We run aerial survey crews and build their aircraft in our own workshop.
We need a six-rotor survey drone that maps with a light camera and on some days lifts heavier instruments instead.

1. Quantity: 40 a year.
2. Payload: 3 kg, bolted on with four M4 screws on a 100 mm square. Instruments up to 120 mm high must clear level ground when parked. They take 12 V at up to 2 A through an M8 A-coded plug, and must be cushioned against rotor vibration.
3. The light camera is 72 × 44 × 38 mm and weighs 170 g.
4. Hover time: 50 minutes with the light camera, 25 minutes with full payload.
5. Power comes from the packs we stock: 22.2 V, 30 Ah, 206 × 91 × 61 mm, 2.5 kg, with a QS8-S plug and a built-in thermistor.
6. Total thrust at least 1.6 times the loaded weight, for gusts.
7. Blade tips within a 1.6 m circle, to suit our landing pads. Packed for transport, its largest piece fits a space of 600 × 550 × 500 mm.
8. Take-off mass at most 12 kg, so that one person can lift it.
9. Landings at 1.5 m/s with full payload, without damage.
10. Rain and dust: IP54.
11. It carries our satellite survey antenna (30 mm across, 63 mm high, SMA thread) with a clear view of the sky, and a compass that the supply currents must not disturb.
12. In the field the battery changes without tools, and a damaged arm with one hand tool. An arm must not fit where its rotor would turn the wrong way.
13. A failed motor controller is replaced without soldering.
14. Cost: EUR 5,000 each without battery and satellite equipment, and EUR 10,000 for all tooling.

Our workshop does machining, sheet metal and plastics. It can't lay up carbon laminate.

# The design

**What the numbers ask for**

My mass budget is 6.35 kg with battery and camera. Built in aluminium and plastic, my estimate is 7.3 kg, so I size everything for 10.3 kg with payload. Each rotor then lifts 10.3 × 9.81 / 6 = 17 N. For gusts I allow 31 N a rotor, and I design the arms for 32 N.

The pack holds 22.2 × 30 = 666 Wh. Fifty minutes at an estimated 680 W takes 567 Wh, or 85 per cent.

**Rotor circle and propellers**

Six rotors on a circle stand as far from each other as from the centre.

| Propeller | Result |
|---|---|
| 15 inch | Hover power rises by 213/190 to about 760 W; 50 minutes take 95 per cent of the pack |
| 17 inch, 426 mm | Circle radius 475 mm, 48 mm between tips, 1,376 mm overall |
| 20 inch | With 40 mm between tips it needs 1,604 mm, over the limit |

I take 17 inch. The propellers hang under the arms, so each motor pod can be closed on top and shed rain, and the wake meets no arm. The price is blades about 255 mm above the ground.

Each propeller is screwed straight to a 360 rpm/V outrunner on two ball bearings, without gearing.

A propeller of the wrong sense pushes down and can throw the aircraft over at take-off, so a check at fitting isn't enough. Two pins therefore stand in each motor bell's free screw holes, set with thread lock. On clockwise motors they are 3 mm thick and 11 mm long, on the others 5 mm thick and 5 mm long. Our workshop drills each hub to match, in opposite pairs that keep its balance, and in a jig whose pegs take only that sense's blades. A wrong propeller, or one not yet drilled, either stands off by at least 5 mm, where its screws reach only 4.5 mm, or covers the threads. At 31 N a rotor the weaker hub bends at 15.5 × 150 / 140 = 17 MPa, which is little for carbon.

| Torque per rotor | N m |
|---|---|
| Hover, camera only (estimate) | 0.25 |
| Hover, full payload (estimate) | 0.35 |
| Motor, lasting | 0.45 |
| Motor, peak, at the controller's 25 A limit | 0.65 |

**Arm moments in a plastic hull**

At 32 N an arm puts 32 × 0.375 = 12 N m into its root. A carbon shell could take that, but we can't make one, and 1.6 mm plastic is too soft at the root. So the shell only covers. Each arm stub sits in an aluminium block between two sheet frames 52 mm apart, which take the moment as 231 N of pull and push. The hull is an oval of 442 × 282 mm round the pack, which lies lengthwise.

**Arms that come off**

Folding arms would keep six 426 mm propellers on the body and put hinge play where the bending moment is. I choose plug-in arms. Each slides 46 mm over a spigot and is held by two M3 screws. A key on top sets the rotor upright. A second key underneath stands left or right by the rotor's sense, and bars the other kind of arm.

The arm is 44 mm across, tapering to 30 mm, with a 0.8 mm wall beyond its socket. Stress in the thin part is 32 × 107 / 522 = 7 MPa, so stiffness matters here and not strength.

**Landing energy**

At 1.5 m/s the aircraft brings ½ × 10.3 × 1.5² = 11.6 J. Four 8 × 0.7 mm steel legs, clamped rigidly, reach 1,300 MPa at about 258 N and 10.5 mm each, which is only 5.4 J together.

So each leg sits in a rocker whose tail presses a urethane spring. A hard landing swings it an estimated 10 degrees. The spring then gives 6.5 × 150 = 980 N, the foot, by then 189 mm out from the pivot, 980 × 29 / 189 = 150 N, and the leg 150 × 174 / 27 = about 970 MPa. The rocker stops at 12 degrees. Preload keeps the gear on its rest stops up to 17 kg, so it doesn't wallow when parked.

The tallest instruments set the legs' length. In such a landing the body sinks an estimated 43 mm. The payload's isolators stretch too, but their ropes have 35 mm between bars that stand 22 mm apart, so they are taut after 13 mm. Of the 182 mm under the parked payload face, 182 − 43 − 13 = 126 mm are left for an instrument of 120 mm. Legs 40 mm shorter would miss that by 32 mm.

**Instruments and antennas**

Four wire-rope isolators of 4 N/mm carry the payload plate. With 3 kg they give √(16,000/3)/2π = 12 Hz, against 70 Hz from the rotors. The camera is too light for them, and hangs in a fork on four soft silicone balls; the fork comes off for other instruments.

The survey antenna and compass stand on a post 181 mm from the centre. The antenna's tip is 57 mm above the canopy.

**Pieces and processes**

Injection moulds for shells of this size would use up the tooling money, so the shells are formed from sheet in hollow tools. These want a shape that narrows away from the rim, which the oval hull does.

| Family | Material | Process |
|---|---|---|
| Shells, canopy | PC-ABS | formed, trimmed, painted |
| Pods, seam bands, antenna post, camera fork, terminal shroud and lid | PA12 | sintered, no tools |
| Frames, belly plate | aluminium 7075-T6 | laser-cut sheet |
| Motor adapters, propeller plates | aluminium 6061-T6 | laser-cut |
| Battery tray, brackets | aluminium 5052-H32 | laser-cut, bent |
| Stubs, arms | aluminium 6061-T6 | turned from tube, then milled |
| Root blocks, rockers | aluminium 6061-T6 | sawn, milled |
| Legs | 42CrMo4 tube | bent, drilled, hardened, coated |
| Skids | aluminium 7075-T6 tube | sawn |
| Payload plate, inlet panel | phenolic laminate | routed |
| Gaskets, pads | foam | laser-cut |

Motors, propellers, controllers, connectors, isolators and avionics are bought.

**Power and wiring**

Hover draws 680 / 22.2 = 31 A. Full power is an estimated 153 A for seconds; the battery plug takes 180 A for seconds. Each controller has its own 30 A fuse and a keyed plug. The controllers lie on the aluminium belly plate, which carries their heat out of the closed hull. Three phase wires run inside each arm, with a loop of slack so that the plug is mated by hand before the arm slides on.

Two fused branches feed the power module. The 5 V side draws on both and the 12 V side on one, so a payload fault leaves the avionics running.

**Order of assembly and service**

1. Frames, root blocks and stubs become one core, which goes into the lower shell. Seam bands and upper shell are bonded on, and the antenna post is fitted to its stub.
2. Controllers and distribution board are wired on the belly plate on the bench. The plate goes up from below, with the arm sockets fed through 25 mm grommets into the stubs.
3. Legs, avionics and tray follow, then arms, payload plate, battery and canopy. Propellers go on last.

For a controller change the arms come off and the belly plate comes down. The controller leaves by its plug and two screws, with its phase leads and arm socket.

**Check against the brief**

| Need | Verdict |
|---|---|
| 1 Quantity | To be tested: the processes suit 40 a year, but the workshop hours aren't counted |
| 2 Payload fixing, supply | Met: M4 on 100 mm, 12 V 2 A, M8 |
| 2 Ground clearance | Met when parked: 185 mm, less about 3 mm of sag, for 120 mm |
| 2 Cushioning | To be tested; 12 Hz by calculation |
| 3 Camera | Met: the fork takes it, with 72.2 mm between its arms for 72 mm, and its balls sag 170 / 200 = 0.9 mm under it |
| 4 Hover time | To be tested. With payload, 680 × (10.3/7.3)^1.5 = 1,140 W gives 30 minutes on 85 per cent |
| 5 Packs | Met: 210.4 × 95.4 mm between the tray's stops, padded with foam, for 206 × 91 mm; QS8 inlet with signal poles for the thermistor |
| 6 Thrust | To be tested; 186 / 101 = 1.8 |
| 7 Size | Met: 1,376 mm of 1,600; body 527 × 455 × 454 mm in 600 × 550 × 500 mm |
| 8 Mass | 10.3 kg estimated, to be weighed |
| 9 Landing | To be tested: by calculation the legs carry 970 of 1,300 MPa, and a 120 mm instrument clears the ground by 6 mm. If the body sinks more than 49 mm, the legs must be longer |
| 10 IP54 | To be tested |
| 11 Sky view | Met: the antenna stands from 391 to 454 mm, and nothing else rises above 403 mm |
| 11 Compass | To be tested: the pack's leads are over 200 mm away, but one arm's phase wires pass 89 mm below. If the heading shifts with the current, the post must be taller |
| 12 Field handling | Met: rubber loops and straps for the battery, one 2 mm key for the arms. The second key's two places are 7 mm apart with 0.2 mm of play, so a wrong arm doesn't slide on |
| 13 Controller | Met, if spares are kept with their plug and arm socket already soldered on |
| 14 Cost | Not costed; formed shells, sintered pods and cut sheet serve it, but pieces, hours and tools must be priced against both limits before release |

Weak spots that stay open:

- Without carbon the aircraft is about 1 kg over my own budget. Either its pieces get lighter or the budget rises to 7.3 kg.
- I estimate airframe modes between 37 and 97 Hz, and the rotors turn at 59 to 95 Hz. Motors and propellers are bought balanced to G 6.3 and the flight controller filters at rotor speed, but the two ranges overlap. The arms' response to the remaining imbalance must be worked out before release, and arms and stubs made stiffer if it is too strong. The first aircraft also needs a vibration run.

design.py (build123d, millimetres) builds the pieces and their assembly, and ends with product, the parts list, where each made piece names the folder of its shop programs. Its other words: bodies: what moves as one, the first standing still; joins: how the copies of a body hold; joints: a tree, each at 0 in the pose drawn; holds_by: the pair that keeps a setting, or hand, or load; stops: copies that meet at the end of a range; cables: drawn only; order: each copy with the way it comes from, and how far; show: about six seconds of the product at work; bends: pressed aside as the other moves; in_place: wound, tied or threaded where it sits; carries: the load of its use; yearly: how many are made in a year; spec: the ratings, loads, sizes and flows of such a product; drives: what moves each axis; tools: tool points with their payload; balances: it walks, flies, swims or balances. Part 1 of 4:

FILE: design.py
"""Six-rotor survey aircraft: oval hull with a latched canopy, six plug-in arms, propellers under the pods, skid gear."""

from functools import cache
from math import asin, atan, atan2, cos, degrees, hypot, pi, radians, sin, sqrt, tan

from build123d import *


# Rotor circle. The nose points to -y. Rotors 1 to 6: the arm's bearing, the sense from above, and where the blades stand.
ROTOR_R, ARM_Z = 475, 301
BEARINGS = (300, 0, 60, 120, 180, 240)
SENSES = (-1, 1, -1, 1, -1, 1)
PHASES = (4, 7, 1, 3, 8, -4)

# Hull: every level section is an ellipse. A profile is (half size at the arms, height at which it would close, fullness).
HULL_X, HULL_Y, WALL = 141, 221, 1.6
UPPER = ((HULL_X, 65, 1.75), (HULL_Y, 70, 2))
LOWER = ((HULL_X, 78, 2), (HULL_Y, 78, 2.25))
SEAM_H = 50
BELLY_H, BELLY_WALL = 57, 1.2  # the floor draws thinner than the flanks
CREST, RECESS, RECESS_LEAN, LAND = 0.6, 3.5, 0.6, 7.5  # the gasket's channel round the hatch
GASKET_T, GASKET_SQUEEZE, RIM_PLAY = 3, 0.9, 0.6  # closed-cell foam that takes 25 kPa to squeeze by a third
BAND_H, BAND_T, BAND_BOND, BAND_CLEAR = 16, 2, 0.1, 2  # bands inside the seam, from stub to stub, line the halves up and lap the joint
CANOPY_TOP, CANOPY_C, CANOPY_WALL = 397, 77, 1.7
CANOPY_Z = ARM_Z + SEAM_H - RECESS + GASKET_T - GASKET_SQUEEZE

# Latches: a rubber loop from an anchor on the hull over a knob on the canopy
KNOB_AT, ANCHOR_AT = (59, 57), (85.5, 69.5)
KNOB_D, KNOB_FOOT_D, KNOB_NECK_D, KNOB_H, KNOB_GROOVE, KNOB_EDGE = 13, 10, 7, 6.5, (1.5, 4.5), 1
ANCHOR_D, ANCHOR_NOSE_D, ANCHOR_NOSE, ANCHOR_H, ANCHOR_PEG_D, LOOP_D, LOOP_H, LOOP_PLAY = 10, 8, 8, 5.5, 4, 2, 2.2, 0.6

# Screws
M3, M3_CORE, M3_CLEAR, M4, M4_CLEAR, M5 = 3, 2.5, 3.4, 4, 4.5, 5
M3_WASHER, M4_NUT = (3.2, 7, 0.5), (7, 3.2)  # ISO 7089, ISO 4032
CLINCH_HOLE, CLINCH_D, CLINCH_H, CLINCH_SHANK = 4.2, 6.3, 1.5, 0.9  # self-clinching nut M3
RIVET_D, RIVET_L, RIVET_HEAD, RIVET_THREAD = 5, 11, (5.8, 0.45), (4, 10)  # closed rivet nut M3, from under its head
BOND, PRINT_BOND = 0.1, 0.15  # bond lines
CONTACT_GRIP = 0.02  # a sprung contact is drawn so far into what it holds

# Arm stubs and their root blocks. A slot in each stub takes its block's dowel, which sets the rotor's axis upright.
STUB_D, STUB_BORE, JOINT_R = 40, 38, 203
SIDE_ROOT, SLANT_ROOT, SHOULDER_L, DOWEL_D, DOWEL_L, DOWEL_PLAY = 100, 130, 3, 3, 6, 0.03  # where the stubs begin
BLOCK_W, BLOCK_H, BLOCK_T, BLOCK_SCREWS, TAP_DEPTH = 47, 52, 6, 38, 8

# The stub's spigot and the arm's socket, measured from the arm's inner end
SOCKET_BORE, SEAL_BORE, SLIDE, STOP_BORE, SEAL_LEAD = 41.8, 41.4, 0.06, 39, (37.5, 39)
SPIGOT_L, SPIGOT_RELIEF, SPIGOT_NOSE, SPIGOT_LEAD, STOP_RUN = 46, (10, 26), 36, 0.3, (47, 51)
LAND_D, NOSE_D = SOCKET_BORE - SLIDE, SEAL_BORE - SLIDE
SEAL_D, SEAL_CORD, SEAL_GROOVE = 39.7, 1, (41, 42.4)  # greased; it clears the socket, and is squeezed 15 per cent over the last 4 only
KEY_AT, KEY_W, KEY_L, KEY_SEAT_R, KEY_BOND, KEY_PLAY = 5, 2, 8, 19.8, 0.03, 0.03  # parallel key, DIN 6885 A
CODE_Y, CODE_PLAY, FLARE = 3.5, 0.2, (2, 1)  # a second key underneath stands left or right, by the rotor's sense, and bars the other kind of arm
DOWEL_REACH, NOTCH_REACH = BLOCK_T / 2 + 0.3, KEY_AT + (KEY_L - KEY_W) / 2 + 0.3  # to the centres of the slots' ends, which stay clear of dowel and key
LOCK_AT, LOCK_SPOT_D, LOCK_SPOT = 31, 6, 0.2
LOCK_SEAT_R, LOCK_SEAT_D = 19.8, 7  # the rivet nuts are set in pockets under the land, and their rims clear the socket by 0.4
PLUG_W, PLUG_H, PLUG_L, PLUG_PITCH, PLUG_PIN_D, PLUG_PIN_L = 20, 9, 14, 6, 3.5, 6  # MR60
CARRIER_T, CARRIER_GRIP, PLUG_PROUD = 10, 0.3, 8

# Arm, measured from its inner end
ARM_D, THIN_D, ARM_WALL = 44, 30, 0.8
TAPER_AT, TAPER_L, TAPER_BLEND, ARM_L = 135, 30, 3, 232
THIN_BORE, CONE_AT, CONE_END, CONE_STEP = THIN_D - 2 * ARM_WALL, TAPER_AT - 0.2, 161, 30.2  # the cone inside ends in a small step

# Pod, about the rotor axis at the height of the arm
POD_PROFILE, POD_WALL = ((32.6, -22), (37.2, -2), (33, 22)), 1.5
POD_TOP, POD_SLOPE, POD_EDGE, POD_ROOF, POD_SCREWS, POD_SEAM = 17, 6, 5, 2.5, 34, (1, 0.3)
COLLAR_D, COLLAR_AT = 34, ROTOR_R - JOINT_R - ARM_L
POD_SPIGOT_L, POD_BORE, POD_LUG, POD_BOSS_D, POD_WEB = 20, 23, (3, 5), 9, 2
SADDLE_X, SADDLE_DROP, SADDLE_LOW_X = 25.5, 4.5, 30  # it backs the collar, and clears the motor's base and bell
LUG_REACH = POD_LUG[1] + 0.5 - POD_LUG[0] / 2
SLEEVES = {-1: 14, 1: 10}  # inboard and outboard: the pod's screws clamp these, and not the nylon
ADAPTER_T, ADAPTER_HUB_D, ADAPTER_ARM_W, ADAPTER_EYE_D = 4, 34, 9, 12

# Motor 5010, from its mounting face
MOTOR_D, MOTOR_H, MOTOR_BASE_D, MOTOR_BASE_T, MOTOR_PCD = 57, 27, 49, 4, 25
STATOR_D, STATOR_H, STATOR_Z, SLOTS, POLES, MAGNET_T, AIR_GAP = 50, 10, 9, 12, 14, 1.8, 0.25
TUBE_D, TUBE_H, SHAFT_D, STUD_L, SEAT_D, PROP_SCREWS = 18, 20, 4, 5, 18, 12
BALL_D, BALL_W, BALL_Z = 13, 5, (3, 15)
CLIP_D, CLIP_T, CLIP_GROOVE_D = 7, 0.6, 3.2

# Propeller: rows of radius, leading edge ahead of the axis, its height over the hub's middle, chord, thickness
PROP_PITCH, PROP_STEEPEST, ROOT_TWIST, HUB_D, HUB_T = 172, 24, 0.65, 26, 8
BLADE = ((8, 9, 0.5, 17, 4.5), (20, 12.5, 1.3, 19, 4.5), (35, 13, 1.5, 28, 4), (50, 12.5, 1.3, 37, 3.8), (65, 12.5, 1, 40, 3.6), (80, 12, 0.9, 39, 3.3),
         (100, 11.5, 0.6, 35, 2.8), (125, 10.5, 0.3, 28.5, 2.3), (150, 10, 0, 24.5, 1.9), (175, 9, -0.3, 21.5, 1.6), (199, 8.5, -0.6, 19, 1.4))
WINGLET = ((203, 7, -1.3, 17.5, 1.4), (207, 3, -3.5, 14, 1.5), (210, -2.5, -6.5, 9, 1.5), (213, -9, -10.5, 2.5, 1))
STAR_D, STAR_CORE_D, STAR_LOBE_D, STAR_LOBES, STAR_T = 36, 26, 8, 6, 1.5
# Pins in the bell's two free holes bar a propeller of the other sense: long and slim on clockwise motors, short and stout on the others
SLIM_PIN_L, STOUT_PIN_L, PIN_SLEEVE, PIN_POCKET = 16, 10, (5, 5), (5.4, 5.4)  # a wrong propeller stands off by 5 or more, and its screws reach 4.5

# Landing gear
SKID_X, SKID_L, SKID_D, SKID_WALL = 191, 440, 8, 1.5
LEG_Y, LEG_R, LEG_D, LEG_WALL, TUBE_SEAT = 74, 136, 8, 0.7, 8.1
TEE_D, TEE_TOP_D, TEE_H, TEE_EDGE, CAP_T, CAP_L = 12, 10, 18, 1, 2, 8
SKID_Z, LEG_FOOT, TEE_PIN_Z, TEE_PIN_D = 5.5, 5, 9, 2  # the leg's end and its pin, above the skid's axis
# The legs are spring-tempered steel tube. They lack the stroke of carbon, so each sits in a rocker whose tail presses a urethane spring on a kingpin
# At 10.3 kg and 1.5 m/s, with no lift left, a leg carries 970 MPa of its 1,300 on a slick floor, where the rocker swings 10 degrees of its 12, and less with the feet held
YOKE_W, YOKE_WALL, ROCKER_H, ROCKER_PLAY, PIVOT_D, PIVOT_PLAY = 16, 2, 12, 0.2, 4, 0.04
KINGPIN_X, KINGPIN_L, PIVOT_X, ROCKER_TAIL, ROCKER_SLOT, LEG_IN = 10, 50, 39, 36, 3, 24
SPRING_D, SPRING_L, SPRING_PRELOAD = 16, 25, 1.5  # 150 N/mm; the gear stands on its stops up to 17 kg
SPRING_BORE, SPRING_PLAY = 8, 0.1  # the bore leaves the spring room to lean with the rocker's tail, clear of the kingpin
WASHER_D, WASHER_T, WASHER_BORE, WASHER_HUB_H, WASHER_LEAD = 17, 1.5, 4.2, 3, 0.5  # the spring's washer
WASHER_HUB_D = SPRING_BORE - SPRING_PLAY
YOKE_L, ROCKER_W, ROCKER_NOSE = 2 * (SKID_X - LEG_R), YOKE_W - 2 * YOKE_WALL - ROCKER_PLAY, SKID_X - LEG_R - PIVOT_X
PIVOT_DROP = YOKE_WALL + M4_NUT[1] + ROCKER_H / 2
GEAR_SWING = round(degrees(asin((PIVOT_DROP - YOKE_WALL) / hypot(ROCKER_NOSE, ROCKER_H / 2)) - atan2(ROCKER_H / 2, ROCKER_NOSE)), 1)

# Antennas
POST_R, POST_D, POST_WALL, POST_TOP = 181, 34, 2.4, 390
POST_SCREWS, POST_SEAT, POST_HOLE, POST_FLANGE, ENTRY_DROP = 22, 23, 13, 2, 15  # every opening passes the leads' plugs
DECK_D, DECK_T, DECK_EAR, DECK_SLOT, OUTRIGGER_W = 40, 4, 10, (29, 14), 16
DUCT_OUT, DUCT_W, DUCT_Z = 25, 22, (343, 353, 384)
DIMPLE_D, DIMPLE_Z = 2.5, 371  # a small hole in the post's front
DIMPLE_DEEP = 1  # it is blind, and keeps the rain out
PUCK_D, PUCK_H, PUCK_FOOT_D, PUCK_RIM, PUCK_CAP_D, PUCK_SCREWS, PUCK_LEAD = 68, 13, 58, (4.5, 10.5), 60, 45, (8, -32.5, 7)
HELIX_R, HELIX_D, HELIX_H, HELIX_FOOT_D, HELIX_FOOT_H, DISC_D, DISC_T = 246, 28, 63, 30, 19, 47, 0.5
SMA_D, SMA_PITCH, SMA_HOLE, SMA_HEX, SMA_BODY, SMA_L, SMA_MATE, SMA_NUT = 6.35, 0.706, 6.5, 8, 8, 13, 4.5, 1.7  # SMA, 1/4-36
AERIAL_LEAD_D, COAX_DROP = 3, 5
WHIP_D, WHIP_L, WHIP_X, WHIP_Y = 9, 42, -18, 89

# Grommets: hole, bore, flange diameter, flange thickness, panel. The frame's pass their leads' plugs; the post's is slit, and goes in after its leads
POST_GROMMET, LEAD_GROMMET, PHASE_GROMMET = (12, 8, 16, 2, 1.5), (20, 16, 24, 2, 1.5), (32, 25, 37, 2, 1.5)

# Belly plate, which spreads the controllers' heat
BELLY_W, BELLY_L, BELLY_CORNER, BELLY_LAND, BELLY_T, BELLY_GAP = 158, 210, 51, 11, 2, 2  # the gap leaves the gasket squeezed by a third
BELLY_SCREWS = ((74, 30), (32, 100))
GASKET_W, GASKET_PAD_D = 6, 11  # softer foam, 12 kPa, on the outer part of the land only, so that the shell's floor does not lift between the screws
BELLY_Z = ARM_Z - BELLY_H - BELLY_GAP  # its upper face
NOSE_HOLE, NOSE_L, FLANGE_D, FLANGE_T, SPACER_TAP = 6.5, BELLY_GAP + BELLY_WALL, 10, 1.5, 8  # the frame spacers reach through shell and gasket, so that their screws clamp only metal
LEG_TOP = BELLY_Z - BELLY_T - PIVOT_DROP
ESC_R, ESC_L, ESC_W, ESC_H, ESC_SCREWS, ESC_TAP = 43, 40, 24, 9, 28, 4
VENT_Y, VENT_D, VENT_L, PANEL_PLAY = -50, 12, 7, 0.2
M8_Y, M8_D, M8_PANEL_D, M8_FACE, M8_TAIL, M8_CUP, M8_SPOT, M8_REACH = 46, 8, 10, 3, 12, 3, 1.24, 6.5  # payload connector M8, A-coded
M8_BODY_D, M8_TURN, M8_ARM = 12.5, 19, 24  # its angled plug

# Boards
BOARD_T, BOARD_HOLE, SPACER_D = 1.6, 3.2, 6
# The distribution board has a flat toward each controller, pairs of fuses and screws by turns at its corners, and a tab for the battery's lugs
PDB_FLAT, PDB_CORNER, PDB_T, PDB_LIFT, PDB_PORT_Y = 42, 40, 2, 15, 18
PDB_TAB, PDB_SCREW_R, PDB_TAB_SCREW, PDB_PORT_AT, PDB_SENSE_X = ((25, -64), (14, -91)), 34, (0, -86), (-16, -1.25), -8.7
FUSE_BEARINGS, FUSE_R, FUSE_PITCH, SCREW_BEARINGS, THROTTLE_BEARING = (270, 30, 150), 36, 9.4, (90, 210, 330), 210
FUSE, FUSE_BLADE, FUSE_BLADES, HOLDER = (10.9, 3.8, 8.8), (2.8, 0.8, 7), 8.1, (16, 6.7, 7.4)  # mini blade fuse, ISO 8820-3, and its holder
HOLDER_PINS, HOLDER_HOLE = (9.92, 3.4), 1.78  # Keystone 3568
FEED_BODY, FEED_NOSE, FEED_PLUG_L, FEED_PINS, FEED_PITCH, FEED_HOLE = (9.5, 13.4, 5.3), (6, 11.4, 3.6), 16, 8, 3.5, 1.9  # MR30: plus, minus and throttle
PORT_PITCH, PORT_IN = 2.5, 6  # JST XH, and how far its contacts lie inside the mouth
MAIN_AT, MAIN_HOLE = (15.5, -58), 7.2  # the main terminals, with the current sensor between them
HALL_Y, HALL_BODY, HALL_LEGS, HALL_LEG, HALL_SLOT = -50.5, (14, 13, 7), 10, (4, 1.5, 5), (6, 2)  # Allegro CB; its heavy legs stand on HALL_Y
TERMINAL_D, TERMINAL_H, LUG_W, LUG_T, LUG_BARREL, LUG_L = 10, 6, 10, 1.6, (4.5, 6.2, 12), 21
SHROUD_H, SHROUD_WALL, SHROUD_PLAY, SHROUD_END, LID_T = 10.6, 1.2, 0.3, -82, 1
MODULE_W, MODULE_L, MODULE_Y, MODULE_SCREWS, MODULE_LIFT, MODULE_PORT_X = 64, 44, 68, (28, 18), 8, 16

# Frames, tray and battery. The arms' moments pull on the floor frame and push on the top frame
PLATE_T, FRAME_T, FLOOR_Z = 2, 1.5, 273
FRAME_Z = FLOOR_Z - FRAME_T  # the floor frame's lower face
TOP_Z = FLOOR_Z + BLOCK_H  # the top frame's lower face
FRAME_CORNERS, FRAME_ROUND, TOP_W, TOP_NOSE = ((110, 30), (94, 108), (45, 137)), 10, 16, (26, 146)
PHASE_PITCH, PHASE_RISE = 3.5, 20  # the wires come up this far inside a stub's mouth
FRAME_WINDOWS = ((79, 57, 26, 34), (79, -57, 26, 34), (-79, 57, 26, 34), (51, 40, 18, 18), (-51, 40, 18, 18), (42, -31, 28, 26), (0, 70, 40, 32), (0, 0, 26, 24), (0, -74, 36, 28))
FUSE_WINDOW, INLET_WINDOW = (22, 24), (54, 18)
LEAD_BAY = (0, -115, 38, 20)  # it opens the inlet's window where the main leads bend toward their lugs, so that they can't chafe on the frame
BRANCH_AT, THROTTLE_R, TAIL_AT = (0, 36), 39, (10, 101)  # where thin leads pass the frame
BRACKET_X, BRACKET_YS, BRACKET_L, BRACKET_H, BRACKET_FLANGE, BRACKET_T, BRACKET_PITCH, BRACKET_EYE = 51, (-64, 0, 64), 20, 24, 14, 2, 10, 6  # the tray's screws stand beside the battery
BRACKET_WEB = 9  # from the screws to the web's outside
BATTERY, BATTERY_EDGE, PAD, END_PAD, SIDE_PAD, END_SQUEEZE = (91, 206, 61), 5, (82, 150, 2), (56, 14), (14, 12), 0.8
TRAY_T, TRAY_SIDE, TRAY_NECK, TRAY_STOP_H = 1.2, (56, 70), (30, 100), 22  # its upturned ends and four side stops set the battery's place, and hold it there
SIDE_STOP_Y, SIDE_STOP_W, TRAY_RELIEF, TRAY_ROUND, TRAY_STOP_X = 86, 16, 45, 3, BATTERY[0] / 2 + GASKET_T - END_SQUEEZE
TRAY_END, TRAY_Z = BATTERY[1] / 2 + GASKET_T - END_SQUEEZE, FLOOR_Z + BRACKET_H
TRAY_SLOTS, TRAY_SLOT = ((-27, -9, 9, 27), (-47, 0, 47)), (12, 42)
BATTERY_Z = TRAY_Z + TRAY_T + PAD[2]
STRAP_Y, STRAP_W, STRAP_T = 40, 20, 1.2
INLET_Y, INLET_W, INLET_T, INLET_PITCH, INLET_SCREWS, INLET_FLANGE, INLET_DROP, INLET_PLUG_H = -123, 36, 14, 16, 45, 3, 15, 25  # QS8
INLET_PIN_D, INLET_PIN_L, INLET_SHROUD, INLET_LIFT, INLET_EAR, SENSE_PIN = 8, 14, 1.2, 25, (7, 4), (1.5, 2.5)  # two signal pins stand between the poles
PANEL, PANEL_SCREWS, SERVICE_SCREWS = (72, 22), 64, 52  # the inlet stays on its leads, and comes up through the frame into its panel
SERVICE_Y, SERVICE_DROP, USB = -INLET_Y, 9, (8.4, 2.6, 6.5)  # two USB-C sockets behind the battery

# Avionics: width, length, height, and where they sit
PILOT, PILOT_DAMPERS, GEL_D, GEL_H = (39, 54, 15), (13, 20), 10, 6
SURVEY, SURVEY_AT = (56, 45, 15), (0, -74)
RADIO, RADIO_AT = (44, 22, 11), (0, 125)
RECEIVER, RECEIVER_AT = (22, 36, 10), (-84, -62)

# Payload. Four wire-rope isolators of 4 N/mm put 1 kg at 20 Hz and 3 kg at 12, and can't tear off. The face is four M4 standoffs on a 100 square, screwed
# into the isolators; with the camera's fork pulled off its balls, only legs and skids reach below it
ISOLATOR_H, ISOLATOR_BAR, ROPE_D, ROPE_PITCH = 28, (8, 18, 6), 1.6, 12
PAYLOAD_SQUARE, PAYLOAD_BODY, PAYLOAD_PAD, PAYLOAD_EAR, STANDOFF_L, STANDOFF_STUD = 100, (96, 120), (114, 20), (26, 88), 25, 8
PAYLOAD_WINDOWS = ((23, 62, 62), (-35, 62, 28))  # middle, width, length; the payload plug is reached through the first
PAYLOAD_Z = BELLY_Z - BELLY_T - ISOLATOR_H - PLATE_T
# The light camera hangs on four soft balls of its own, which put its bounce at 15 Hz and, being wide apart, its rocking at 9
DAMPER_SQUARE, DAMPER_D, DAMPER_GAP, DAMPER_HOLE, DAMPER_HEAD = 80, 14, 10, 7, (11, 1.5)
CATCH_AT, CATCH_L, CATCH_HOLE, CATCH_EYE, CATCH_WASHER = 27, 15, 9, 16, (3.7, 11, 0.8)  # two posts stand free in the fork, and catch it if the balls tear
FORK_Y, FORK_W, FORK_T, FORK_DEEP, FORK_TOP, FORK_ARM, STEM = -40, 82, 5, 18, 168, (7, 5), (20, 18)
FORK_Z = PAYLOAD_Z - DAMPER_GAP
CAMERA, CAMERA_Z, LENS_D, LENS_L = (72, 44, 38), 137, 36, 18

LOW = (Align.CENTER, Align.CENTER, Align.MIN)
HIGH = (Align.CENTER, Align.CENTER, Align.MAX)
FLIP = Rot(180, 0, 0)


def quarters(x, y):
    return [(x, y), (-x, y), (-x, -y), (x, -y)]


def turned(x, y, angle):
    a = radians(angle)
    return x * cos(a) - y * sin(a), x * sin(a) + y * cos(a)


def stub_root(bearing):
    return SLANT_ROOT if bearing % 180 else SIDE_ROOT


BELLY_HOLES = [p for at in BELLY_SCREWS for p in quarters(*at)]
ESC_HOLES = [turned(ESC_R + s * ESC_SCREWS / 2, 0, a) for a in BEARINGS for s in (-1, 1)]
KINGPINS = quarters(KINGPIN_X, LEG_Y)
WHIP_HOLES = [(WHIP_X, -WHIP_Y), (0, WHIP_Y)]
BLOCK_HOLES = [turned(stub_root(a) + BLOCK_T / 2, s * BLOCK_SCREWS / 2, a) for a in BEARINGS for s in (-1, 1)]
TRAY_HOLES = [(s * BRACKET_X, y) for s in (1, -1) for y in BRACKET_YS]
BRACKET_HOLES = [(x, y + s * BRACKET_PITCH / 2) for x, y in TRAY_HOLES for s in (-1, 1)]
THROTTLE_AT = turned(THROTTLE_R, 0, THROTTLE_BEARING)
LEAD_HOLES = [BRANCH_AT, THROTTLE_AT, TAIL_AT]
PHASE_HOLES = [turned(stub_root(a) - PHASE_RISE, 0, a) for a in BEARINGS]
MODULE_HOLES = [(x, MODULE_Y + y) for x, y in quarters(*MODULE_SCREWS)]
INLET_HOLES = [(s * INLET_SCREWS / 2, INLET_Y) for s in (-1, 1)]
PANEL_HOLES = [(s * pitch / 2, y) for pitch, y in ((PANEL_SCREWS, INLET_Y), (SERVICE_SCREWS, SERVICE_Y)) for s in (-1, 1)]
PDB_HOLES = [turned(PDB_SCREW_R, 0, a) for a in SCREW_BEARINGS] + [PDB_TAB_SCREW]
FUSE_PLACES = [(turned(FUSE_R, s * FUSE_PITCH / 2, a), a) for a in FUSE_BEARINGS for s in (1, -1)]  # and the bearing that each lies along; the first is rotor 1's
TERMINAL_HOLES = [(s * MAIN_AT[0], MAIN_AT[1]) for s in (1, -1)]
POST_HOLES = [(s * POST_SCREWS / 2, 0) for s in (1, -1)]
PUCK_HOLES = [(0, s * PUCK_SCREWS / 2) for s in (1, -1)]
POD_HOLES = quarters(POD_SCREWS / 2, POD_SCREWS / 2)
MOTOR_HOLES = [turned(MOTOR_PCD / 2, 0, a) for a in (0, 90, 180, 270)]
BELL_HOLES = [turned(PROP_SCREWS / 2, 0, a) for a in (180, 0, 90, 270)]
PROP_HOLES, PIN_HOLES = BELL_HOLES[:2], BELL_HOLES[2:]
PAYLOAD_HOLES = quarters(PAYLOAD_SQUARE / 2, PAYLOAD_SQUARE / 2)
DAMPER_HOLES = [(x, FORK_Y + y) for x, y in quarters(DAMPER_SQUARE / 2, DAMPER_SQUARE / 2)]
FORK_CATCHES = [(s * CATCH_AT, FORK_Y - s * CATCH_AT) for s in (1, -1)]


# ---------------------------------------------------------------- hull and canopy

def half_size(profile, h, wall=0):
    """Half the hull's width or length at h from the arms' plane; with wall, that of the room inside."""
    size, close, power = profile
    ways = [radians(a) for a in range(0, 91, 3)]
    return min(size * (1 - ((h + wall * sin(a)) / close) ** power) ** (1 / power) - wall * cos(a) for a in ways)


SEAM_X, SEAM_Y = (half_size(p, SEAM_H) for p in UPPER)
LEDGE_H, LEDGE_IN, COAMING_IN = SEAM_H - RECESS, CREST + RECESS_LEAN, CREST + RECESS_LEAN + LAND
RIM_X, RIM_Y = SEAM_X - LEDGE_IN - RIM_PLAY, SEAM_Y - LEDGE_IN - RIM_PLAY
CANOPY_SINK = CANOPY_C - (CANOPY_TOP - CANOPY_Z)  # the dome's centre lies this far under its rim
CANOPY_AXES = tuple(r / sqrt(1 - (CANOPY_SINK / CANOPY_C) ** 2) for r in (RIM_X, RIM_Y)) + (CANOPY_C,)


def ovals(rows, ruled=False):
    """A solid through level ellipses: rows of height, half width, half length."""
    return Solid.make_loft([Wire([Edge.make_ellipse(y, x, Plane((0, 0, z), x_dir=(0, 1, 0), z_dir=(0, 0, 1)))]) for z, x, y in rows], ruled)


def hull_form(profiles, height, way, wall=0):
    levels = [height * sin(radians(10 * k)) / sin(radians(70)) for k in range(8)]
    return ovals([(way * h, *(half_size(p, h, wall) for p in profiles)) for h in levels])


def seam_ovals(rows):
    """A solid through ellipses that stand off the seam: rows of height and distance outward."""
    return ovals([(z, SEAM_X + out, SEAM_Y + out) for z, out in rows], True)


@cache
def upper_form(over=0):
    """With the gasket's channel; the coaming inside it runs on by over."""
    with BuildPart() as form:
        add(hull_form(UPPER, SEAM_H, 1))
        add(seam_ovals([(LEDGE_H, -LEDGE_IN), (SEAM_H + RECESS, RECESS_LEAN - CREST)]), mode=Mode.SUBTRACT)
        add(seam_ovals([(LEDGE_H + up, -COAMING_IN - up * RECESS_LEAN / RECESS) for up in (-1, RECESS + over)]))
    return form.part


@cache
def lower_form():
    return hull_form(LOWER, BELLY_H, -1)


def dome(wall=0):
    x, y, z = (a - wall for a in CANOPY_AXES)
    ball = Solid.make_sphere(1, Plane(origin=(0, 0, 0), x_dir=(0, 0, -1), z_dir=(0, 1, 0)))
    return ball.transform_geometry(Matrix([[x, 0, 0, 0], [0, y, 0, 0], [0, 0, z, -CANOPY_SINK], [0, 0, 0, 1]]))


def anchor_seat(x, y):
    """The point of the upper shell over x, y, and its outward normal."""
    def beyond(p):
        return hypot(p.X / half_size(UPPER[0], p.Z), p.Y / half_size(UPPER[1], p.Z)) - 1
    low, high = 0, SEAM_H
    for _ in range(40):
        p = Vector(x, y, (low + high) / 2)
        low, high = (p.Z, high) if beyond(p) < 0 else (low, p.Z)
    return p, Vector(*(beyond(p + d * 0.01) - beyond(p - d * 0.01) for d in (Vector(1, 0, 0), Vector(0, 1, 0), Vector(0, 0, 1)))).normalized()


def knob_seat(x, y):
    """The point of the canopy over x, y, and its outward normal."""
    a, b, c = CANOPY_AXES
    z = c * sqrt(1 - (x / a) ** 2 - (y / b) ** 2)
    return Vector(x, y, z - CANOPY_SINK), Vector(x / a**2, y / b**2, z / c**2).normalized()


ANCHOR_SEATS = [anchor_seat(*p) for p in quarters(*ANCHOR_AT)]
KNOB_SEATS = [knob_seat(*p) for p in quarters(*KNOB_AT)]


def latch_places():
    """For each latch: the places of its anchor, knob and loop, and the loop's length between centres."""
    for (p, n), (q, m) in zip(ANCHOR_SEATS, KNOB_SEATS):
        p, q = p + Vector(0, 0, ARM_Z), q + Vector(0, 0, CANOPY_Z)
        end = q + m * (sum(KNOB_GROOVE) / 2)
        anchor = Plane(p, end - p - n * (end - p).dot(n), n)
        start = anchor.from_local_coords((ANCHOR_NOSE, 0, LOOP_H))
        way = (end - start).normalized()
        up = n + m - way * (n + m).dot(way)
        yield anchor.location, Plane(q, way - m * way.dot(m), m).location, Plane(start, way, up).location, (end - start).length


ANCHORS, KNOBS, LOOPS, LOOP_SPANS = zip(*latch_places())


def stub_notches():
    for a in BEARINGS:
        with BuildSketch(Plane.YZ.rotated((0, 0, a)).offset(SIDE_ROOT)) as notch:
            Circle(STUB_D / 2 + 2 * BOND)
        yield notch.sketch


def make_upper_shell():
    under = LEDGE_H - WALL
    with BuildPart() as room:
        add(hull_form(UPPER, SEAM_H - WALL, 1, WALL))
        add(seam_ovals([(under, -LEDGE_IN), (under + 0.6, 0), (LEDGE_H + 0.6, 0.6), (SEAM_H, 4 * WALL)]), mode=Mode.SUBTRACT)
    with BuildPart() as shell:
        add(upper_form())
        add(room.part, mode=Mode.SUBTRACT)
        add(seam_ovals([(under - 0.3, 0.6 - COAMING_IN), (under + 0.6, -COAMING_IN - 1.4), (LEDGE_H, -COAMING_IN - WALL), (SEAM_H + RECESS, -COAMING_IN - WALL - 2 * RECESS_LEAN)]), mode=Mode.SUBTRACT)
        Box(3 * HULL_X, 3 * HULL_Y, BOND, mode=Mode.SUBTRACT)  # the bond line between the halves
        for notch in stub_notches():
            extrude(notch, amount=HULL_Y, mode=Mode.SUBTRACT)
        with Locations(*[Plane(p, z_dir=n) for p, n in ANCHOR_SEATS]):
            Cylinder(M3_CLEAR / 2, 4 * WALL, mode=Mode.SUBTRACT)
    return shell.part


def make_lower_shell():
    with BuildPart() as shell:
        add(lower_form())
        add(hull_form(LOWER, BELLY_H - BELLY_WALL, -1, WALL), mode=Mode.SUBTRACT)
        with BuildSketch(Plane.XY.offset(-BELLY_H)):
            RectangleRounded(BELLY_W - 2 * BELLY_LAND, BELLY_L - 2 * BELLY_LAND, BELLY_CORNER - BELLY_LAND)
            with Locations(*BELLY_HOLES):
                Circle(NOSE_HOLE / 2)
        extrude(amount=2 * WALL, mode=Mode.SUBTRACT)
        Box(3 * HULL_X, 3 * HULL_Y, BOND, mode=Mode.SUBTRACT)  # the bond line between the halves
        for notch in stub_notches():
            extrude(notch, amount=HULL_Y, mode=Mode.SUBTRACT)
    return shell.part


def seam_band(start, end):
    """Inside the seam, between the stubs at two bearings."""
    def room(wall):
        levels = [BAND_H * k / 4 for k in range(-2, 3)]
        return ovals([(z, *(half_size(p, abs(z), wall) for p in (UPPER if z > 0 else LOWER))) for z in levels], True)
    with BuildPart() as band:
        add(room(WALL + BAND_BOND))
        add(room(WALL + BAND_BOND + BAND_T), mode=Mode.SUBTRACT)
        with BuildSketch():
            Polygon((0, 0), turned(2 * HULL_Y, 0, start), turned(2 * HULL_Y, 0, end), align=None)
        extrude(amount=BAND_H, both=True, mode=Mode.INTERSECT)
        with PolarLocations(0, 2, start, end - start, endpoint=True):
            Box(2 * HULL_Y, STUB_D + 2 * BAND_CLEAR, 2 * BAND_H, mode=Mode.SUBTRACT)
    return band.part


def make_end_band():
    return seam_band(60, 120)


def make_left_band():
    return seam_band(0, 60)


def make_right_band():
    return seam_band(120, 180)


def make_canopy():
    with BuildPart() as canopy:
        add(dome())
        add(dome(CANOPY_WALL), mode=Mode.SUBTRACT)
        Box(2 * HULL_X, 2 * HULL_Y, 2 * CANOPY_C, align=HIGH, mode=Mode.SUBTRACT)
        with Locations(*[Plane(p, z_dir=n) for p, n in KNOB_SEATS]):
            Cylinder(M3_CLEAR / 2, 4 * CANOPY_WALL, mode=Mode.SUBTRACT)
    return canopy.part


def make_canopy_gasket():
    with BuildPart() as gasket:
        with BuildSketch():
            Ellipse(SEAM_X - LEDGE_IN - BOND, SEAM_Y - LEDGE_IN - BOND)
            Ellipse(SEAM_X - COAMING_IN + BOND, SEAM_Y - COAMING_IN + BOND, mode=Mode.SUBTRACT)
        extrude(amount=GASKET_T)
    return gasket.part


def make_latch_knob():
    low, high = KNOB_GROOVE
    with BuildPart() as knob:
        with BuildSketch(Plane.XZ):
            Polygon((M3_CLEAR / 2, 0), (KNOB_FOOT_D / 2, 0), (KNOB_FOOT_D / 2, low), (KNOB_NECK_D / 2, low), (KNOB_NECK_D / 2, high), (KNOB_D / 2, high),
                    (KNOB_D / 2, KNOB_H), (M3_CLEAR / 2, KNOB_H), align=None)
        revolve(axis=Axis.Z)
        fillet(knob.edges().group_by(Axis.Z)[-1].sort_by(SortBy.LENGTH)[-1], KNOB_EDGE)
    return knob.part


def make_latch_anchor():
    """A teardrop; the loop goes round a peg under its nose, and the hull shuts it in."""
    s = (ANCHOR_D - ANCHOR_NOSE_D) / 2 / ANCHOR_NOSE
    c = sqrt(1 - s * s)
    with BuildPart() as anchor:
        with BuildSketch():
            with BuildLine():
                flank = Line((ANCHOR_D / 2 * s, ANCHOR_D / 2 * c), (ANCHOR_NOSE + ANCHOR_NOSE_D / 2 * s, ANCHOR_NOSE_D / 2 * c))
                other, = mirror(flank, Plane.XZ).edges()
                ThreePointArc(flank @ 1, (ANCHOR_NOSE + ANCHOR_NOSE_D / 2, 0), other @ 1)
                ThreePointArc(flank @ 0, (-ANCHOR_D / 2, 0), other @ 0)
            make_face()
        extrude(amount=ANCHOR_H)
        fillet(anchor.edges().group_by(Axis.Z)[-1], 1)
        with BuildSketch():
            with Locations((ANCHOR_NOSE, 0)):
                Circle(ANCHOR_PEG_D / 2 + LOOP_D + LOOP_PLAY)
                Circle(ANCHOR_PEG_D / 2, mode=Mode.SUBTRACT)
        extrude(amount=LOOP_H + LOOP_D / 2 + LOOP_PLAY, mode=Mode.SUBTRACT)
        Cylinder(M3_CLEAR / 2, ANCHOR_H, align=LOW, mode=Mode.SUBTRACT)
    return anchor.part


def make_latch_loop():
    span, small, large = LOOP_SPANS[0], (ANCHOR_PEG_D + LOOP_D) / 2, (KNOB_NECK_D + LOOP_D) / 2
    s = (large - small) / span
    c = sqrt(1 - s * s)
    with BuildPart() as loop:
        with BuildLine() as path:
            first = Line((-small * s, small * c), (span - large * s, large * c))
            ThreePointArc(first @ 1, (span + large, 0), (span - large * s, -large * c))
            second = Line((span - large * s, -large * c), (-small * s, -small * c))
            ThreePointArc(second @ 1, (-small, 0), first @ 0)
        with BuildSketch(Plane(first @ 0, z_dir=first % 0)):
            Circle(LOOP_D / 2)
        sweep(path=path.wire())
    return loop.part


# ---------------------------------------------------------------- stubs, arms and pods

def stub_tube(root):
    """Along x from the arm's inner end, with its spigot. Both code seats are cut; the station's sense says which takes the key."""
    start, bore, land, nose, c = root - JOINT_R, STUB_BORE / 2, LAND_D / 2, NOSE_D / 2, SPIGOT_LEAD

    def sunk(span, top, floor):
        return (span[0], top), (span[0], floor), (span[1], floor), (span[1], top)
    with BuildPart() as stub:
        with BuildSketch():
            Polygon((start, bore), (SPIGOT_L, bore), (SPIGOT_L, nose - c), (SPIGOT_L - 3 * c, nose), *sunk(SEAL_GROOVE, nose, SEAL_D / 2)[::-1], (SPIGOT_NOSE, nose), (SPIGOT_NOSE - 2 * c, land),
                    *sunk(SPIGOT_RELIEF, land, SEAL_D / 2)[::-1], *sunk((start + BLOCK_T + SHOULDER_L, 0), land, STUB_D / 2)[::-1],
                    (start + BLOCK_T, land), (start + BLOCK_T, STUB_D / 2), (start, STUB_D / 2), align=None)
        revolve(axis=Axis.X)
        with BuildSketch():  # slot for the dowel
            with Locations((start, 0)):
                SlotCenterToCenter(2 * DOWEL_REACH, DOWEL_D + DOWEL_PLAY)
        extrude(amount=STUB_D, mode=Mode.SUBTRACT)
        for way, places in ((1, [(KEY_AT, 0)]), (-1, [(KEY_AT, CODE_Y), (KEY_AT, -CODE_Y)])):
            with BuildSketch(Plane.XY.offset(way * KEY_SEAT_R)):
                with Locations(*places):
                    SlotOverall(KEY_L + 2 * KEY_BOND, KEY_W + 2 * KEY_BOND)
            extrude(amount=way * KEY_W, mode=Mode.SUBTRACT)
        with Locations((LOCK_AT, 0, 0)):
            Cylinder(RIVET_D / 2, ARM_D, mode=Mode.SUBTRACT)
        with Locations(*[Rot(a, 0, 0) * Pos(LOCK_AT, 0, LOCK_SEAT_R) for a in (0, 180)]):
            Cylinder(LOCK_SEAT_D / 2, 2, align=LOW, mode=Mode.SUBTRACT)
    return stub.part


def make_slant_stub():
    return stub_tube(SLANT_ROOT)


def make_side_stub():
    return stub_tube(SIDE_ROOT)


def make_antenna_stub():
    with BuildPart() as stub:
        add(stub_tube(SIDE_ROOT))
        with BuildSketch():
            with Locations((POST_R - JOINT_R, 0)):
                Circle(POST_HOLE / 2)
                with Locations(*POST_HOLES):
                    Circle(RIVET_D / 2)
        extrude(amount=STUB_D, mode=Mode.SUBTRACT)
    return stub.part


def tapped_hole(depth, run_out=2):
    """Blind M3, from z = 0 up."""
    with BuildPart() as hole:
        Cylinder(M3 / 2, depth, align=LOW)
        Cylinder(M3_CORE / 2, depth + run_out, align=LOW)
    return hole.part


def make_root_block():
    """About its bore, y up; the stub comes from +z."""
    with BuildPart() as block:
        with BuildSketch():
            with Locations((0, FLOOR_Z - ARM_Z)):
                Rectangle(BLOCK_W, BLOCK_H, align=(Align.CENTER, Align.MIN))
            Circle(STUB_D / 2 + BOND, mode=Mode.SUBTRACT)
        extrude(amount=BLOCK_T)
        chamfer(block.edges().filter_by(GeomType.CIRCLE).sort_by(Axis.Z)[-1], 0.3)
        with Locations(*[Plane((s * BLOCK_SCREWS / 2, z - ARM_Z, BLOCK_T / 2), z_dir=(0, way, 0)) for z, way in ((FLOOR_Z, 1), (TOP_Z, -1)) for s in (-1, 1)]):
            add(tapped_hole(TAP_DEPTH), mode=Mode.SUBTRACT)
        with Locations((0, 0, BLOCK_T / 2)):
            Cylinder(DOWEL_D / 2, BLOCK_H, rotation=(-90, 0, 0), align=LOW, mode=Mode.SUBTRACT)
    return block.part


def make_key():
    with BuildPart() as key:
        with BuildSketch():
            SlotOverall(KEY_L, KEY_W)
        extrude(amount=KEY_W)
        chamfer(key.faces().sort_by(Axis.Z)[-1].edges(), 0.2)
    return key.part


def make_socket_carrier():
    """A foam bung: it keeps the arm's socket from rattling, and pulls out with it."""
    with BuildPart() as carrier:
        with BuildSketch():
            Circle(STUB_BORE / 2 + CARRIER_GRIP)
            RectangleRounded(PLUG_H - 2 * CARRIER_GRIP, PLUG_W - 2 * CARRIER_GRIP, 2, mode=Mode.SUBTRACT)
        extrude(amount=CARRIER_T)
    return carrier.part


def key_notch(y, play):
    """Flared at its mouth."""
    half, (long, wide) = KEY_W / 2 + play, FLARE
    with BuildSketch() as notch:
        with Locations((0, y)):
            SlotCenterToCenter(2 * NOTCH_REACH, 2 * half)
            Polygon((0, -half - wide), (long, -half), (long, half), (0, half + wide), align=None)
    return notch.sketch


def arm_tube(sense):
    outside, inside, thin, c = ARM_D / 2, ARM_D / 2 - ARM_WALL, TAPER_AT + TAPER_L, SPIGOT_LEAD
    with BuildPart() as arm:
        with BuildSketch() as wall:
            Polygon((0, SOCKET_BORE / 2 + c), (3 * c, SOCKET_BORE / 2), (SEAL_LEAD[0], SOCKET_BORE / 2), (SEAL_LEAD[1], SEAL_BORE / 2), (SPIGOT_L, SEAL_BORE / 2),
                    (SPIGOT_L, STOP_BORE / 2), (STOP_RUN[0], STOP_BORE / 2), (STOP_RUN[1], inside), (CONE_AT, inside), (CONE_END, CONE_STEP / 2), (CONE_END, THIN_BORE / 2),
                    (ARM_L, THIN_BORE / 2), (ARM_L, THIN_D / 2), (thin, THIN_D / 2), (TAPER_AT, outside), (0, outside), align=None)
            fillet([v for v in wall.vertices() if round(v.X, 3) in (TAPER_AT, thin)], TAPER_BLEND)
        revolve(axis=Axis.X)
        extrude(key_notch(0, KEY_PLAY), ARM_D, (0, 0, 1), mode=Mode.SUBTRACT)
        extrude(key_notch(sense * CODE_Y, CODE_PLAY), ARM_D, (0, 0, -1), mode=Mode.SUBTRACT)
        with Locations((LOCK_AT, 0, 0)):
            Cylinder(M3_CLEAR / 2, 2 * ARM_D, mode=Mode.SUBTRACT)
        with Locations(*[Rot(a, 0, 0) * Pos(LOCK_AT, 0, outside - LOCK_SPOT) for a in (0, 180)]):
            Cylinder(LOCK_SPOT_D / 2, 1, align=LOW, mode=Mode.SUBTRACT)
        with BuildSketch():  # notch for the pod's lug
            with Locations((ARM_L, 0)):
                SlotCenterToCenter(2 * LUG_REACH, POD_LUG[0] + BOND)
        extrude(amount=-THIN_D, mode=Mode.SUBTRACT)
    return arm.part


def make_clockwise_arm():
    return arm_tube(-1)


def make_anticlockwise_arm():
    return arm_tube(1)


def pod_form(wall=0, roof=0):
    (r0, z0), (r1, z1), (r2, z2) = POD_PROFILE
    with BuildPart() as form:
        with BuildSketch(Plane.XZ):
            with BuildLine():
                ThreePointArc((r0 - wall, z0), (r1 - wall, z1), (r2 - wall, z2))
                Polyline((r2 - wall, z2), (0, z2), (0, z0), (r0 - wall, z0))
            make_face()
        revolve(axis=Axis.Z)
        top = Plane(Location((0, 0, POD_TOP - roof), (0, POD_SLOPE, 0)))
        split(bisect_by=top, keep=Keep.BOTTOM)
        fillet(form.faces().filter_by(GeomType.PLANE).sort_by(Axis.Z)[-1].edges(), POD_EDGE - wall)
    return form.part


def pod_sleeve(x):
    """Length of the sleeve at a pod screw."""
    return SLEEVES[1 if x > 0 else -1]


def make_pod():
    tip, spigot, (seam_w, seam_h) = -COLLAR_AT - POD_SPIGOT_L, THIN_BORE / 2 - PRINT_BOND, POD_SEAM
    with BuildPart() as room:
        add(pod_form(POD_WALL, POD_ROOF))
        with BuildSketch(Plane.XY.offset(ADAPTER_T)):  # bosses with ribs to the wall
            with Locations(*POD_HOLES):
                Circle(POD_BOSS_D / 2)
            with PolarLocations(POD_PROFILE[0][0], 4, 45):
                Rectangle(12, POD_WEB)
        extrude(amount=POD_TOP + POD_EDGE, mode=Mode.SUBTRACT)
        with BuildSketch(Plane.XY.offset(ADAPTER_T + 0.5)):  # two webs carry the collar's moment to the bosses
            for s in (1, -1):
                Polygon((-COLLAR_AT, s * POD_BORE / 2), (-POD_SCREWS / 2, s * (POD_SCREWS - POD_WEB) / 2), (POD_SCREWS / 2, s * (POD_SCREWS - POD_WEB) / 2), (POD_SCREWS / 2, s * (POD_SCREWS + POD_WEB) / 2),
                        (-POD_SCREWS / 2, s * (POD_SCREWS + POD_WEB) / 2), (-COLLAR_AT, s * (POD_BORE / 2 + 2 * POD_WEB)), align=None)
        extrude(amount=POD_TOP + POD_EDGE, mode=Mode.SUBTRACT)
        with Locations((-SADDLE_X, 0, -SADDLE_DROP)):
            Box(COLLAR_AT, COLLAR_D, COLLAR_D, align=(Align.MAX, Align.CENTER, Align.MIN), mode=Mode.SUBTRACT)
        with Locations((-SADDLE_LOW_X, 0, 0)):
            Cylinder(COLLAR_D / 2 - 1, COLLAR_AT, rotation=(0, -90, 0), align=LOW, mode=Mode.SUBTRACT)
    with BuildPart() as seam:
        add(pod_form(-seam_h, -seam_h))
        Box(2 * COLLAR_AT, seam_w, 2 * COLLAR_AT, mode=Mode.INTERSECT)
    with BuildPart() as pod:
        add(pod_form())
        add(seam.part)
        with BuildSketch():
            with BuildLine():
                Polyline((4 - COLLAR_AT, COLLAR_D / 2), (11 - COLLAR_AT, COLLAR_D / 2), (11 - COLLAR_AT, 0), (tip, 0), (tip, spigot - 0.5), (tip + 0.5, spigot), (-COLLAR_AT, spigot), (-COLLAR_AT, THIN_D / 2 + 0.3))
                RadiusArc((-COLLAR_AT, THIN_D / 2 + 0.3), (4 - COLLAR_AT, COLLAR_D / 2), -6)
            make_face()
        revolve(axis=Axis.X)
        with BuildSketch(Plane.XY.offset(-POD_BORE / 2)):  # lug
            with Locations((-COLLAR_AT, 0)):
                SlotOverall(2 * POD_LUG[1], POD_LUG[0])
        extrude(amount=(POD_BORE - THIN_D) / 2)
        add(room.part, mode=Mode.SUBTRACT)
        with BuildSketch(Plane.YZ.offset(tip)):
            Circle(POD_BORE / 2)
        extrude(amount=-tip - SADDLE_X, mode=Mode.SUBTRACT)
        with Locations(*[(x, y, ADAPTER_T + pod_sleeve(x)) for x, y in POD_HOLES]):
            Cone(M3_WASHER[1] / 2 + 0.2, M3_WASHER[1] / 2 + 1.7, 2, align=LOW, mode=Mode.SUBTRACT)
            Cylinder(SPACER_D / 2 + BOND, POD_TOP, align=HIGH, mode=Mode.SUBTRACT)
    return pod.part

def make_motor_adapter():
    with BuildPart() as adapter:
        with BuildSketch() as plan:
            Circle(ADAPTER_HUB_D / 2)
            for a in (45, 135):
                SlotCenterToCenter(POD_SCREWS * sqrt(2), ADAPTER_ARM_W, rotation=a)
            fillet([v for v in plan.vertices() if abs(hypot(v.X, v.Y) - ADAPTER_HUB_D / 2) < 0.01 and min(abs(v.X), abs(v.Y)) > 1], 3)
            Circle(ADAPTER_EYE_D / 2, mode=Mode.SUBTRACT)
            with Locations(*MOTOR_HOLES):
                Circle(M3_CLEAR / 2, mode=Mode.SUBTRACT)
            with Locations(*POD_HOLES):
                Circle(M3 / 2, mode=Mode.SUBTRACT)
        extrude(amount=ADAPTER_T)
    return adapter.part


# ---------------------------------------------------------------- motor (bought) and propeller

def make_motor_base():
    with BuildPart() as base:
        with BuildSketch():
            Circle(MOTOR_BASE_D / 2)
            with PolarLocations(MOTOR_BASE_D / 2, 4, 45):
                Circle(8, mode=Mode.SUBTRACT)
            with Locations(*MOTOR_HOLES):
                Circle(M3 / 2, mode=Mode.SUBTRACT)
        extrude(amount=MOTOR_BASE_T)
        Cylinder(TUBE_D / 2, TUBE_H, align=LOW)
        Cylinder(BALL_D / 2 - 1, TUBE_H, align=LOW, mode=Mode.SUBTRACT)
        Cylinder(BALL_D / 2, BALL_Z[0] + BALL_W, align=LOW, mode=Mode.SUBTRACT)
        with Locations((0, 0, BALL_Z[1])):
            Cylinder(BALL_D / 2, BALL_W, align=LOW, mode=Mode.SUBTRACT)
    return base.part


def make_motor_stator():
    with BuildPart() as stator:
        with BuildSketch(Plane.XY.offset(STATOR_Z)):
            Circle(STATOR_D / 2)
            Circle(STATOR_D / 2 - 1.2, mode=Mode.SUBTRACT)
            with PolarLocations(STATOR_D / 2, SLOTS, 180 / SLOTS):
                Rectangle(4, 2, mode=Mode.SUBTRACT)
            with PolarLocations(STATOR_D / 2 - 7.5, SLOTS):
                Rectangle(14, 3)
            Circle(TUBE_D / 2 + 4)
            Circle(TUBE_D / 2, mode=Mode.SUBTRACT)
        extrude(amount=STATOR_H)
    return stator.part


def make_motor_windings():
    with BuildPart() as windings:
        for k in range(SLOTS):
            with BuildSketch(Plane.YZ.rotated((0, 0, 360 * k / SLOTS)).offset(TUBE_D / 2 + 5.5)):
                with Locations((0, STATOR_Z + STATOR_H / 2)):
                    RectangleRounded(7.4, STATOR_H + 5, 2.5)
                    Rectangle(3, STATOR_H, mode=Mode.SUBTRACT)
            extrude(amount=8.5)
        with BuildSketch(Plane.XY.offset(STATOR_Z - 2.4)):  # the links from coil to coil
            Circle(TUBE_D / 2 + 6.5)
            Circle(TUBE_D / 2 + 5, mode=Mode.SUBTRACT)
        extrude(amount=1.4)
    return windings.part


def make_motor_bearing():
    with BuildPart() as bearing:
        Cylinder(BALL_D / 2, BALL_W, align=LOW)
        Cylinder(SHAFT_D / 2 + 0.02, BALL_W, align=LOW, mode=Mode.SUBTRACT)
        for z in (0, BALL_W - 0.3):  # shields
            with BuildSketch(Plane.XY.offset(z)):
                Circle(BALL_D / 2 - 1)
                Circle(SHAFT_D / 2 + 1.5, mode=Mode.SUBTRACT)
            extrude(amount=0.3, mode=Mode.SUBTRACT)
    return bearing.part


def make_motor_bell():
    ring, lid, shaft, clip = STATOR_D / 2 + AIR_GAP + MAGNET_T, MOTOR_H - 1, SHAFT_D / 2, BALL_Z[0] - 0.05
    with BuildPart() as bell:
        with BuildSketch(Plane.XZ):
            Polygon((0, 1), (shaft, 1), (shaft, clip - CLIP_T), (CLIP_GROOVE_D / 2, clip - CLIP_T), (CLIP_GROOVE_D / 2, clip), (shaft, clip), (shaft, TUBE_H + 0.05), (shaft + 1, TUBE_H + 0.05),
                    (shaft + 1, TUBE_H + 0.8), (SEAT_D / 2, TUBE_H + 0.8), (SEAT_D / 2, lid - 1.5), (ring, lid - 1.5), (ring, MOTOR_BASE_T + 1.5), (MOTOR_D / 2, MOTOR_BASE_T + 1.5),
                    (MOTOR_D / 2, lid - 0.6), (MOTOR_D / 2 - 0.6, lid), (SEAT_D / 2, lid), (SEAT_D / 2, MOTOR_H), (shaft, MOTOR_H), (shaft, MOTOR_H + STUD_L - 0.4),
                    (shaft - 0.4, MOTOR_H + STUD_L), (0, MOTOR_H + STUD_L), align=None)
        revolve(axis=Axis.Z)
        with BuildSketch(Plane.XY.offset(lid - 2)):  # air windows between six spokes
            with PolarLocations(18, 6, 30):
                RectangleRounded(13, 10, 2)
        extrude(amount=3, mode=Mode.SUBTRACT)
        with BuildSketch(Plane.XY.offset(STATOR_Z - 0.5)):  # magnets
            with PolarLocations(ring, POLES):
                Rectangle(2 * MAGNET_T, 9)
            Circle(ring + 0.5, mode=Mode.INTERSECT)
        extrude(amount=STATOR_H + 1)
        with Locations(*[(x, y, MOTOR_H) for x, y in BELL_HOLES]):
            Cylinder(M3 / 2, STUD_L, align=HIGH, mode=Mode.SUBTRACT)
    return bell.part


def make_motor_clip():
    with BuildPart() as clip:
        with BuildSketch():
            Circle(CLIP_D / 2)
            Circle(CLIP_GROOVE_D / 2, mode=Mode.SUBTRACT)
            with Locations((CLIP_D / 2, 0)):
                Rectangle(CLIP_D, 2.7, mode=Mode.SUBTRACT)
        extrude(amount=CLIP_T)
    return clip.part


def blade_section(r, lead, high, chord, thick):
    """A cambered aerofoil at radius r, set at the angle of the pitch."""
    angle = radians(min(degrees(atan(PROP_PITCH / (2 * pi * r))), PROP_STEEPEST, ROOT_TWIST * r))

    def point(u, side):
        rise = 0.2 * chord * u * (1 - u) + side * (1.3 * thick * sqrt(u) * (1 - u) + 0.2 * u)
        return Vector(r, lead - chord * u * cos(angle) - rise * sin(angle), high - chord * u * sin(angle) + rise * cos(angle))
    stations = (1, 0.75, 0.5, 0.28, 0.12, 0.03)
    points = [point(u, 1) for u in stations] + [point(0, 0)] + [point(u, -1) for u in stations[::-1]]
    return Wire([Edge.make_spline(points, parameters=list(range(len(points)))), Edge.make_line(points[-1], points[0])])


@cache
def propeller_form(pin_d, pin_deep):
    """Anticlockwise from above; about the middle of its hub. The holes for the bell's pins are sunk from the motor's side."""
    with BuildPart() as blade:
        add(Solid.make_loft([blade_section(*row) for row in BLADE]))
        add(Solid.make_loft([blade_section(*row) for row in BLADE[-1:] + WINGLET]))
    with BuildPart() as propeller:
        Cylinder(HUB_D / 2, HUB_T)
        with PolarLocations(0, 2):
            add(blade.part)
        Cylinder(SHAFT_D / 2 + 0.02, HUB_T, mode=Mode.SUBTRACT)
        with Locations(*PROP_HOLES):
            Cylinder(M3_CLEAR / 2, HUB_T, mode=Mode.SUBTRACT)
        with Locations(*[(x, y, HUB_T / 2) for x, y in PIN_HOLES]):
            Cylinder(pin_d / 2, pin_deep, align=HIGH, mode=Mode.SUBTRACT)
    return propeller.part


def make_left_turning_propeller():
    return propeller_form(*PIN_POCKET)


def make_right_turning_propeller():
    with BuildPart() as propeller:
        add(mirror(propeller_form(M3_CLEAR, HUB_T), Plane.XZ, mode=Mode.PRIVATE))
    return propeller.part


def make_propeller_plate():
    with BuildPart() as plate:
        with BuildSketch() as plan:
            Circle(STAR_CORE_D / 2)
            for k in range(STAR_LOBES // 2):  # lobes to hold the rotor by
                SlotOverall(STAR_D, STAR_LOBE_D, rotation=360 * k / STAR_LOBES)
            fillet([v for v in plan.vertices() if abs(hypot(v.X, v.Y) - STAR_CORE_D / 2) < 0.01 and abs(v.Y) > 1], 1.5)
            with Locations(*BELL_HOLES):
                Circle(M3_CLEAR / 2, mode=Mode.SUBTRACT)
            Circle(SHAFT_D / 2, mode=Mode.SUBTRACT)
        extrude(amount=STAR_T)
    return plate.part


# ---------------------------------------------------------------- landing gear

LEG_STRAIGHT = LEG_TOP - LEG_R - SKID_Z - LEG_FOOT


def make_leg():
    """From its foot up, and over toward -x."""
    with BuildPart() as leg:
        with BuildLine(Plane.XZ) as path:
            Line((0, 0), (0, LEG_STRAIGHT))
            CenterArc((-LEG_R, LEG_STRAIGHT), LEG_R, 0, 90)
            Line((-LEG_R, LEG_STRAIGHT + LEG_R), (-LEG_R - LEG_IN, LEG_STRAIGHT + LEG_R))
        with BuildSketch():
            Circle(LEG_D / 2)
            Circle(LEG_D / 2 - LEG_WALL, mode=Mode.SUBTRACT)
        sweep(path=path.wire())
        with Locations((PIVOT_X - SKID_X, 0, LEG_STRAIGHT + LEG_R)):
            Cylinder(PIVOT_D / 2 + BOND, 2 * LEG_D, rotation=(90, 0, 0), mode=Mode.SUBTRACT)
        with Locations((0, 0, TEE_PIN_Z - LEG_FOOT)):
            Cylinder(TEE_PIN_D / 2, 2 * LEG_D, rotation=(0, 90, 0), mode=Mode.SUBTRACT)
    return leg.part


def make_skid():
    with BuildPart() as skid:
        with BuildSketch(Plane.XZ):
            Circle(SKID_D / 2)
            Circle(SKID_D / 2 - SKID_WALL, mode=Mode.SUBTRACT)
        extrude(amount=SKID_L / 2, both=True)
    return skid.part


def make_skid_tee():
    """About the point where the leg's axis meets the skid's; its sole takes the wear."""
    with BuildPart() as tee:
        with BuildSketch(Plane.XZ) as section:
            Polygon((0, -SKID_Z), (TEE_D / 2, -SKID_Z), (TEE_D / 2, TEE_PIN_Z), (TEE_TOP_D / 2, TEE_H), (TUBE_SEAT / 2, TEE_H), (TUBE_SEAT / 2, LEG_FOOT), (0, LEG_FOOT), align=None)
            fillet(section.vertices().group_by(Axis.Y)[0].sort_by(Axis.X)[-1], TEE_EDGE)
        revolve(axis=Axis.Z)
        Cylinder(TUBE_SEAT / 2, 2 * TEE_D, rotation=(90, 0, 0), mode=Mode.SUBTRACT)
        with Locations((0, 0, TEE_PIN_Z)):
            Cylinder(TEE_PIN_D / 2, 2 * TEE_D, rotation=(0, 90, 0), mode=Mode.SUBTRACT)
    return tee.part


def make_skid_plug():
    bore = SKID_D / 2 - SKID_WALL
    with BuildPart() as plug:
        Cylinder(SKID_D / 2, CAP_T, align=LOW)
        fillet(plug.edges().sort_by(Axis.Z)[-1], 0.8)
        Cylinder(bore - 0.3, CAP_L, align=HIGH)
        with Locations(*[(0, 0, -k * CAP_L / 4) for k in (1, 2, 3)]):  # barbs
            Cone(bore - 0.3, bore + 0.3, CAP_L / 4, align=HIGH)
    return plug.part


def make_leg_yoke():
    """A channel that hangs under z = 0, with a rocker in each end."""
    with BuildPart() as yoke:
        with BuildSketch(Plane.YZ):
            Rectangle(YOKE_W, YOKE_W, align=(Align.CENTER, Align.MAX))
            with Locations((0, -YOKE_WALL)):
                Rectangle(YOKE_W - 2 * YOKE_WALL, YOKE_W, align=(Align.CENTER, Align.MAX), mode=Mode.SUBTRACT)
        extrude(amount=YOKE_L / 2, both=True)
        with Locations(*[(s * PIVOT_X, 0, -PIVOT_DROP) for s in (1, -1)]):
            Cylinder(PIVOT_D / 2, YOKE_W, rotation=(90, 0, 0), mode=Mode.SUBTRACT)
        with GridLocations(2 * KINGPIN_X, 0, 2, 1):
            Cylinder(M4_CLEAR / 2, YOKE_WALL, align=HIGH, mode=Mode.SUBTRACT)
    return yoke.part


def make_rocker():
    """About its pivot; the leg comes from +x. At rest its tail lies on the kingpin's nut, and at full swing its nose meets the yoke."""
    with BuildPart() as rocker:
        with BuildSketch(Plane.YZ.offset(-ROCKER_TAIL)):
            Rectangle(ROCKER_W, ROCKER_H)
            Circle(TUBE_SEAT / 2, mode=Mode.SUBTRACT)
        extrude(amount=ROCKER_TAIL + ROCKER_NOSE)
        chamfer(rocker.edges().filter_by(GeomType.CIRCLE).sort_by(Axis.X)[-1], 0.4)
        Cylinder(PIVOT_D / 2, ROCKER_W, rotation=(90, 0, 0), mode=Mode.SUBTRACT)
        with BuildSketch():
            with Locations((KINGPIN_X - PIVOT_X - ROCKER_SLOT / 4, 0)):
                SlotCenterToCenter(ROCKER_SLOT, M4_CLEAR)
        extrude(amount=ROCKER_H, both=True, mode=Mode.SUBTRACT)
    return rocker.part
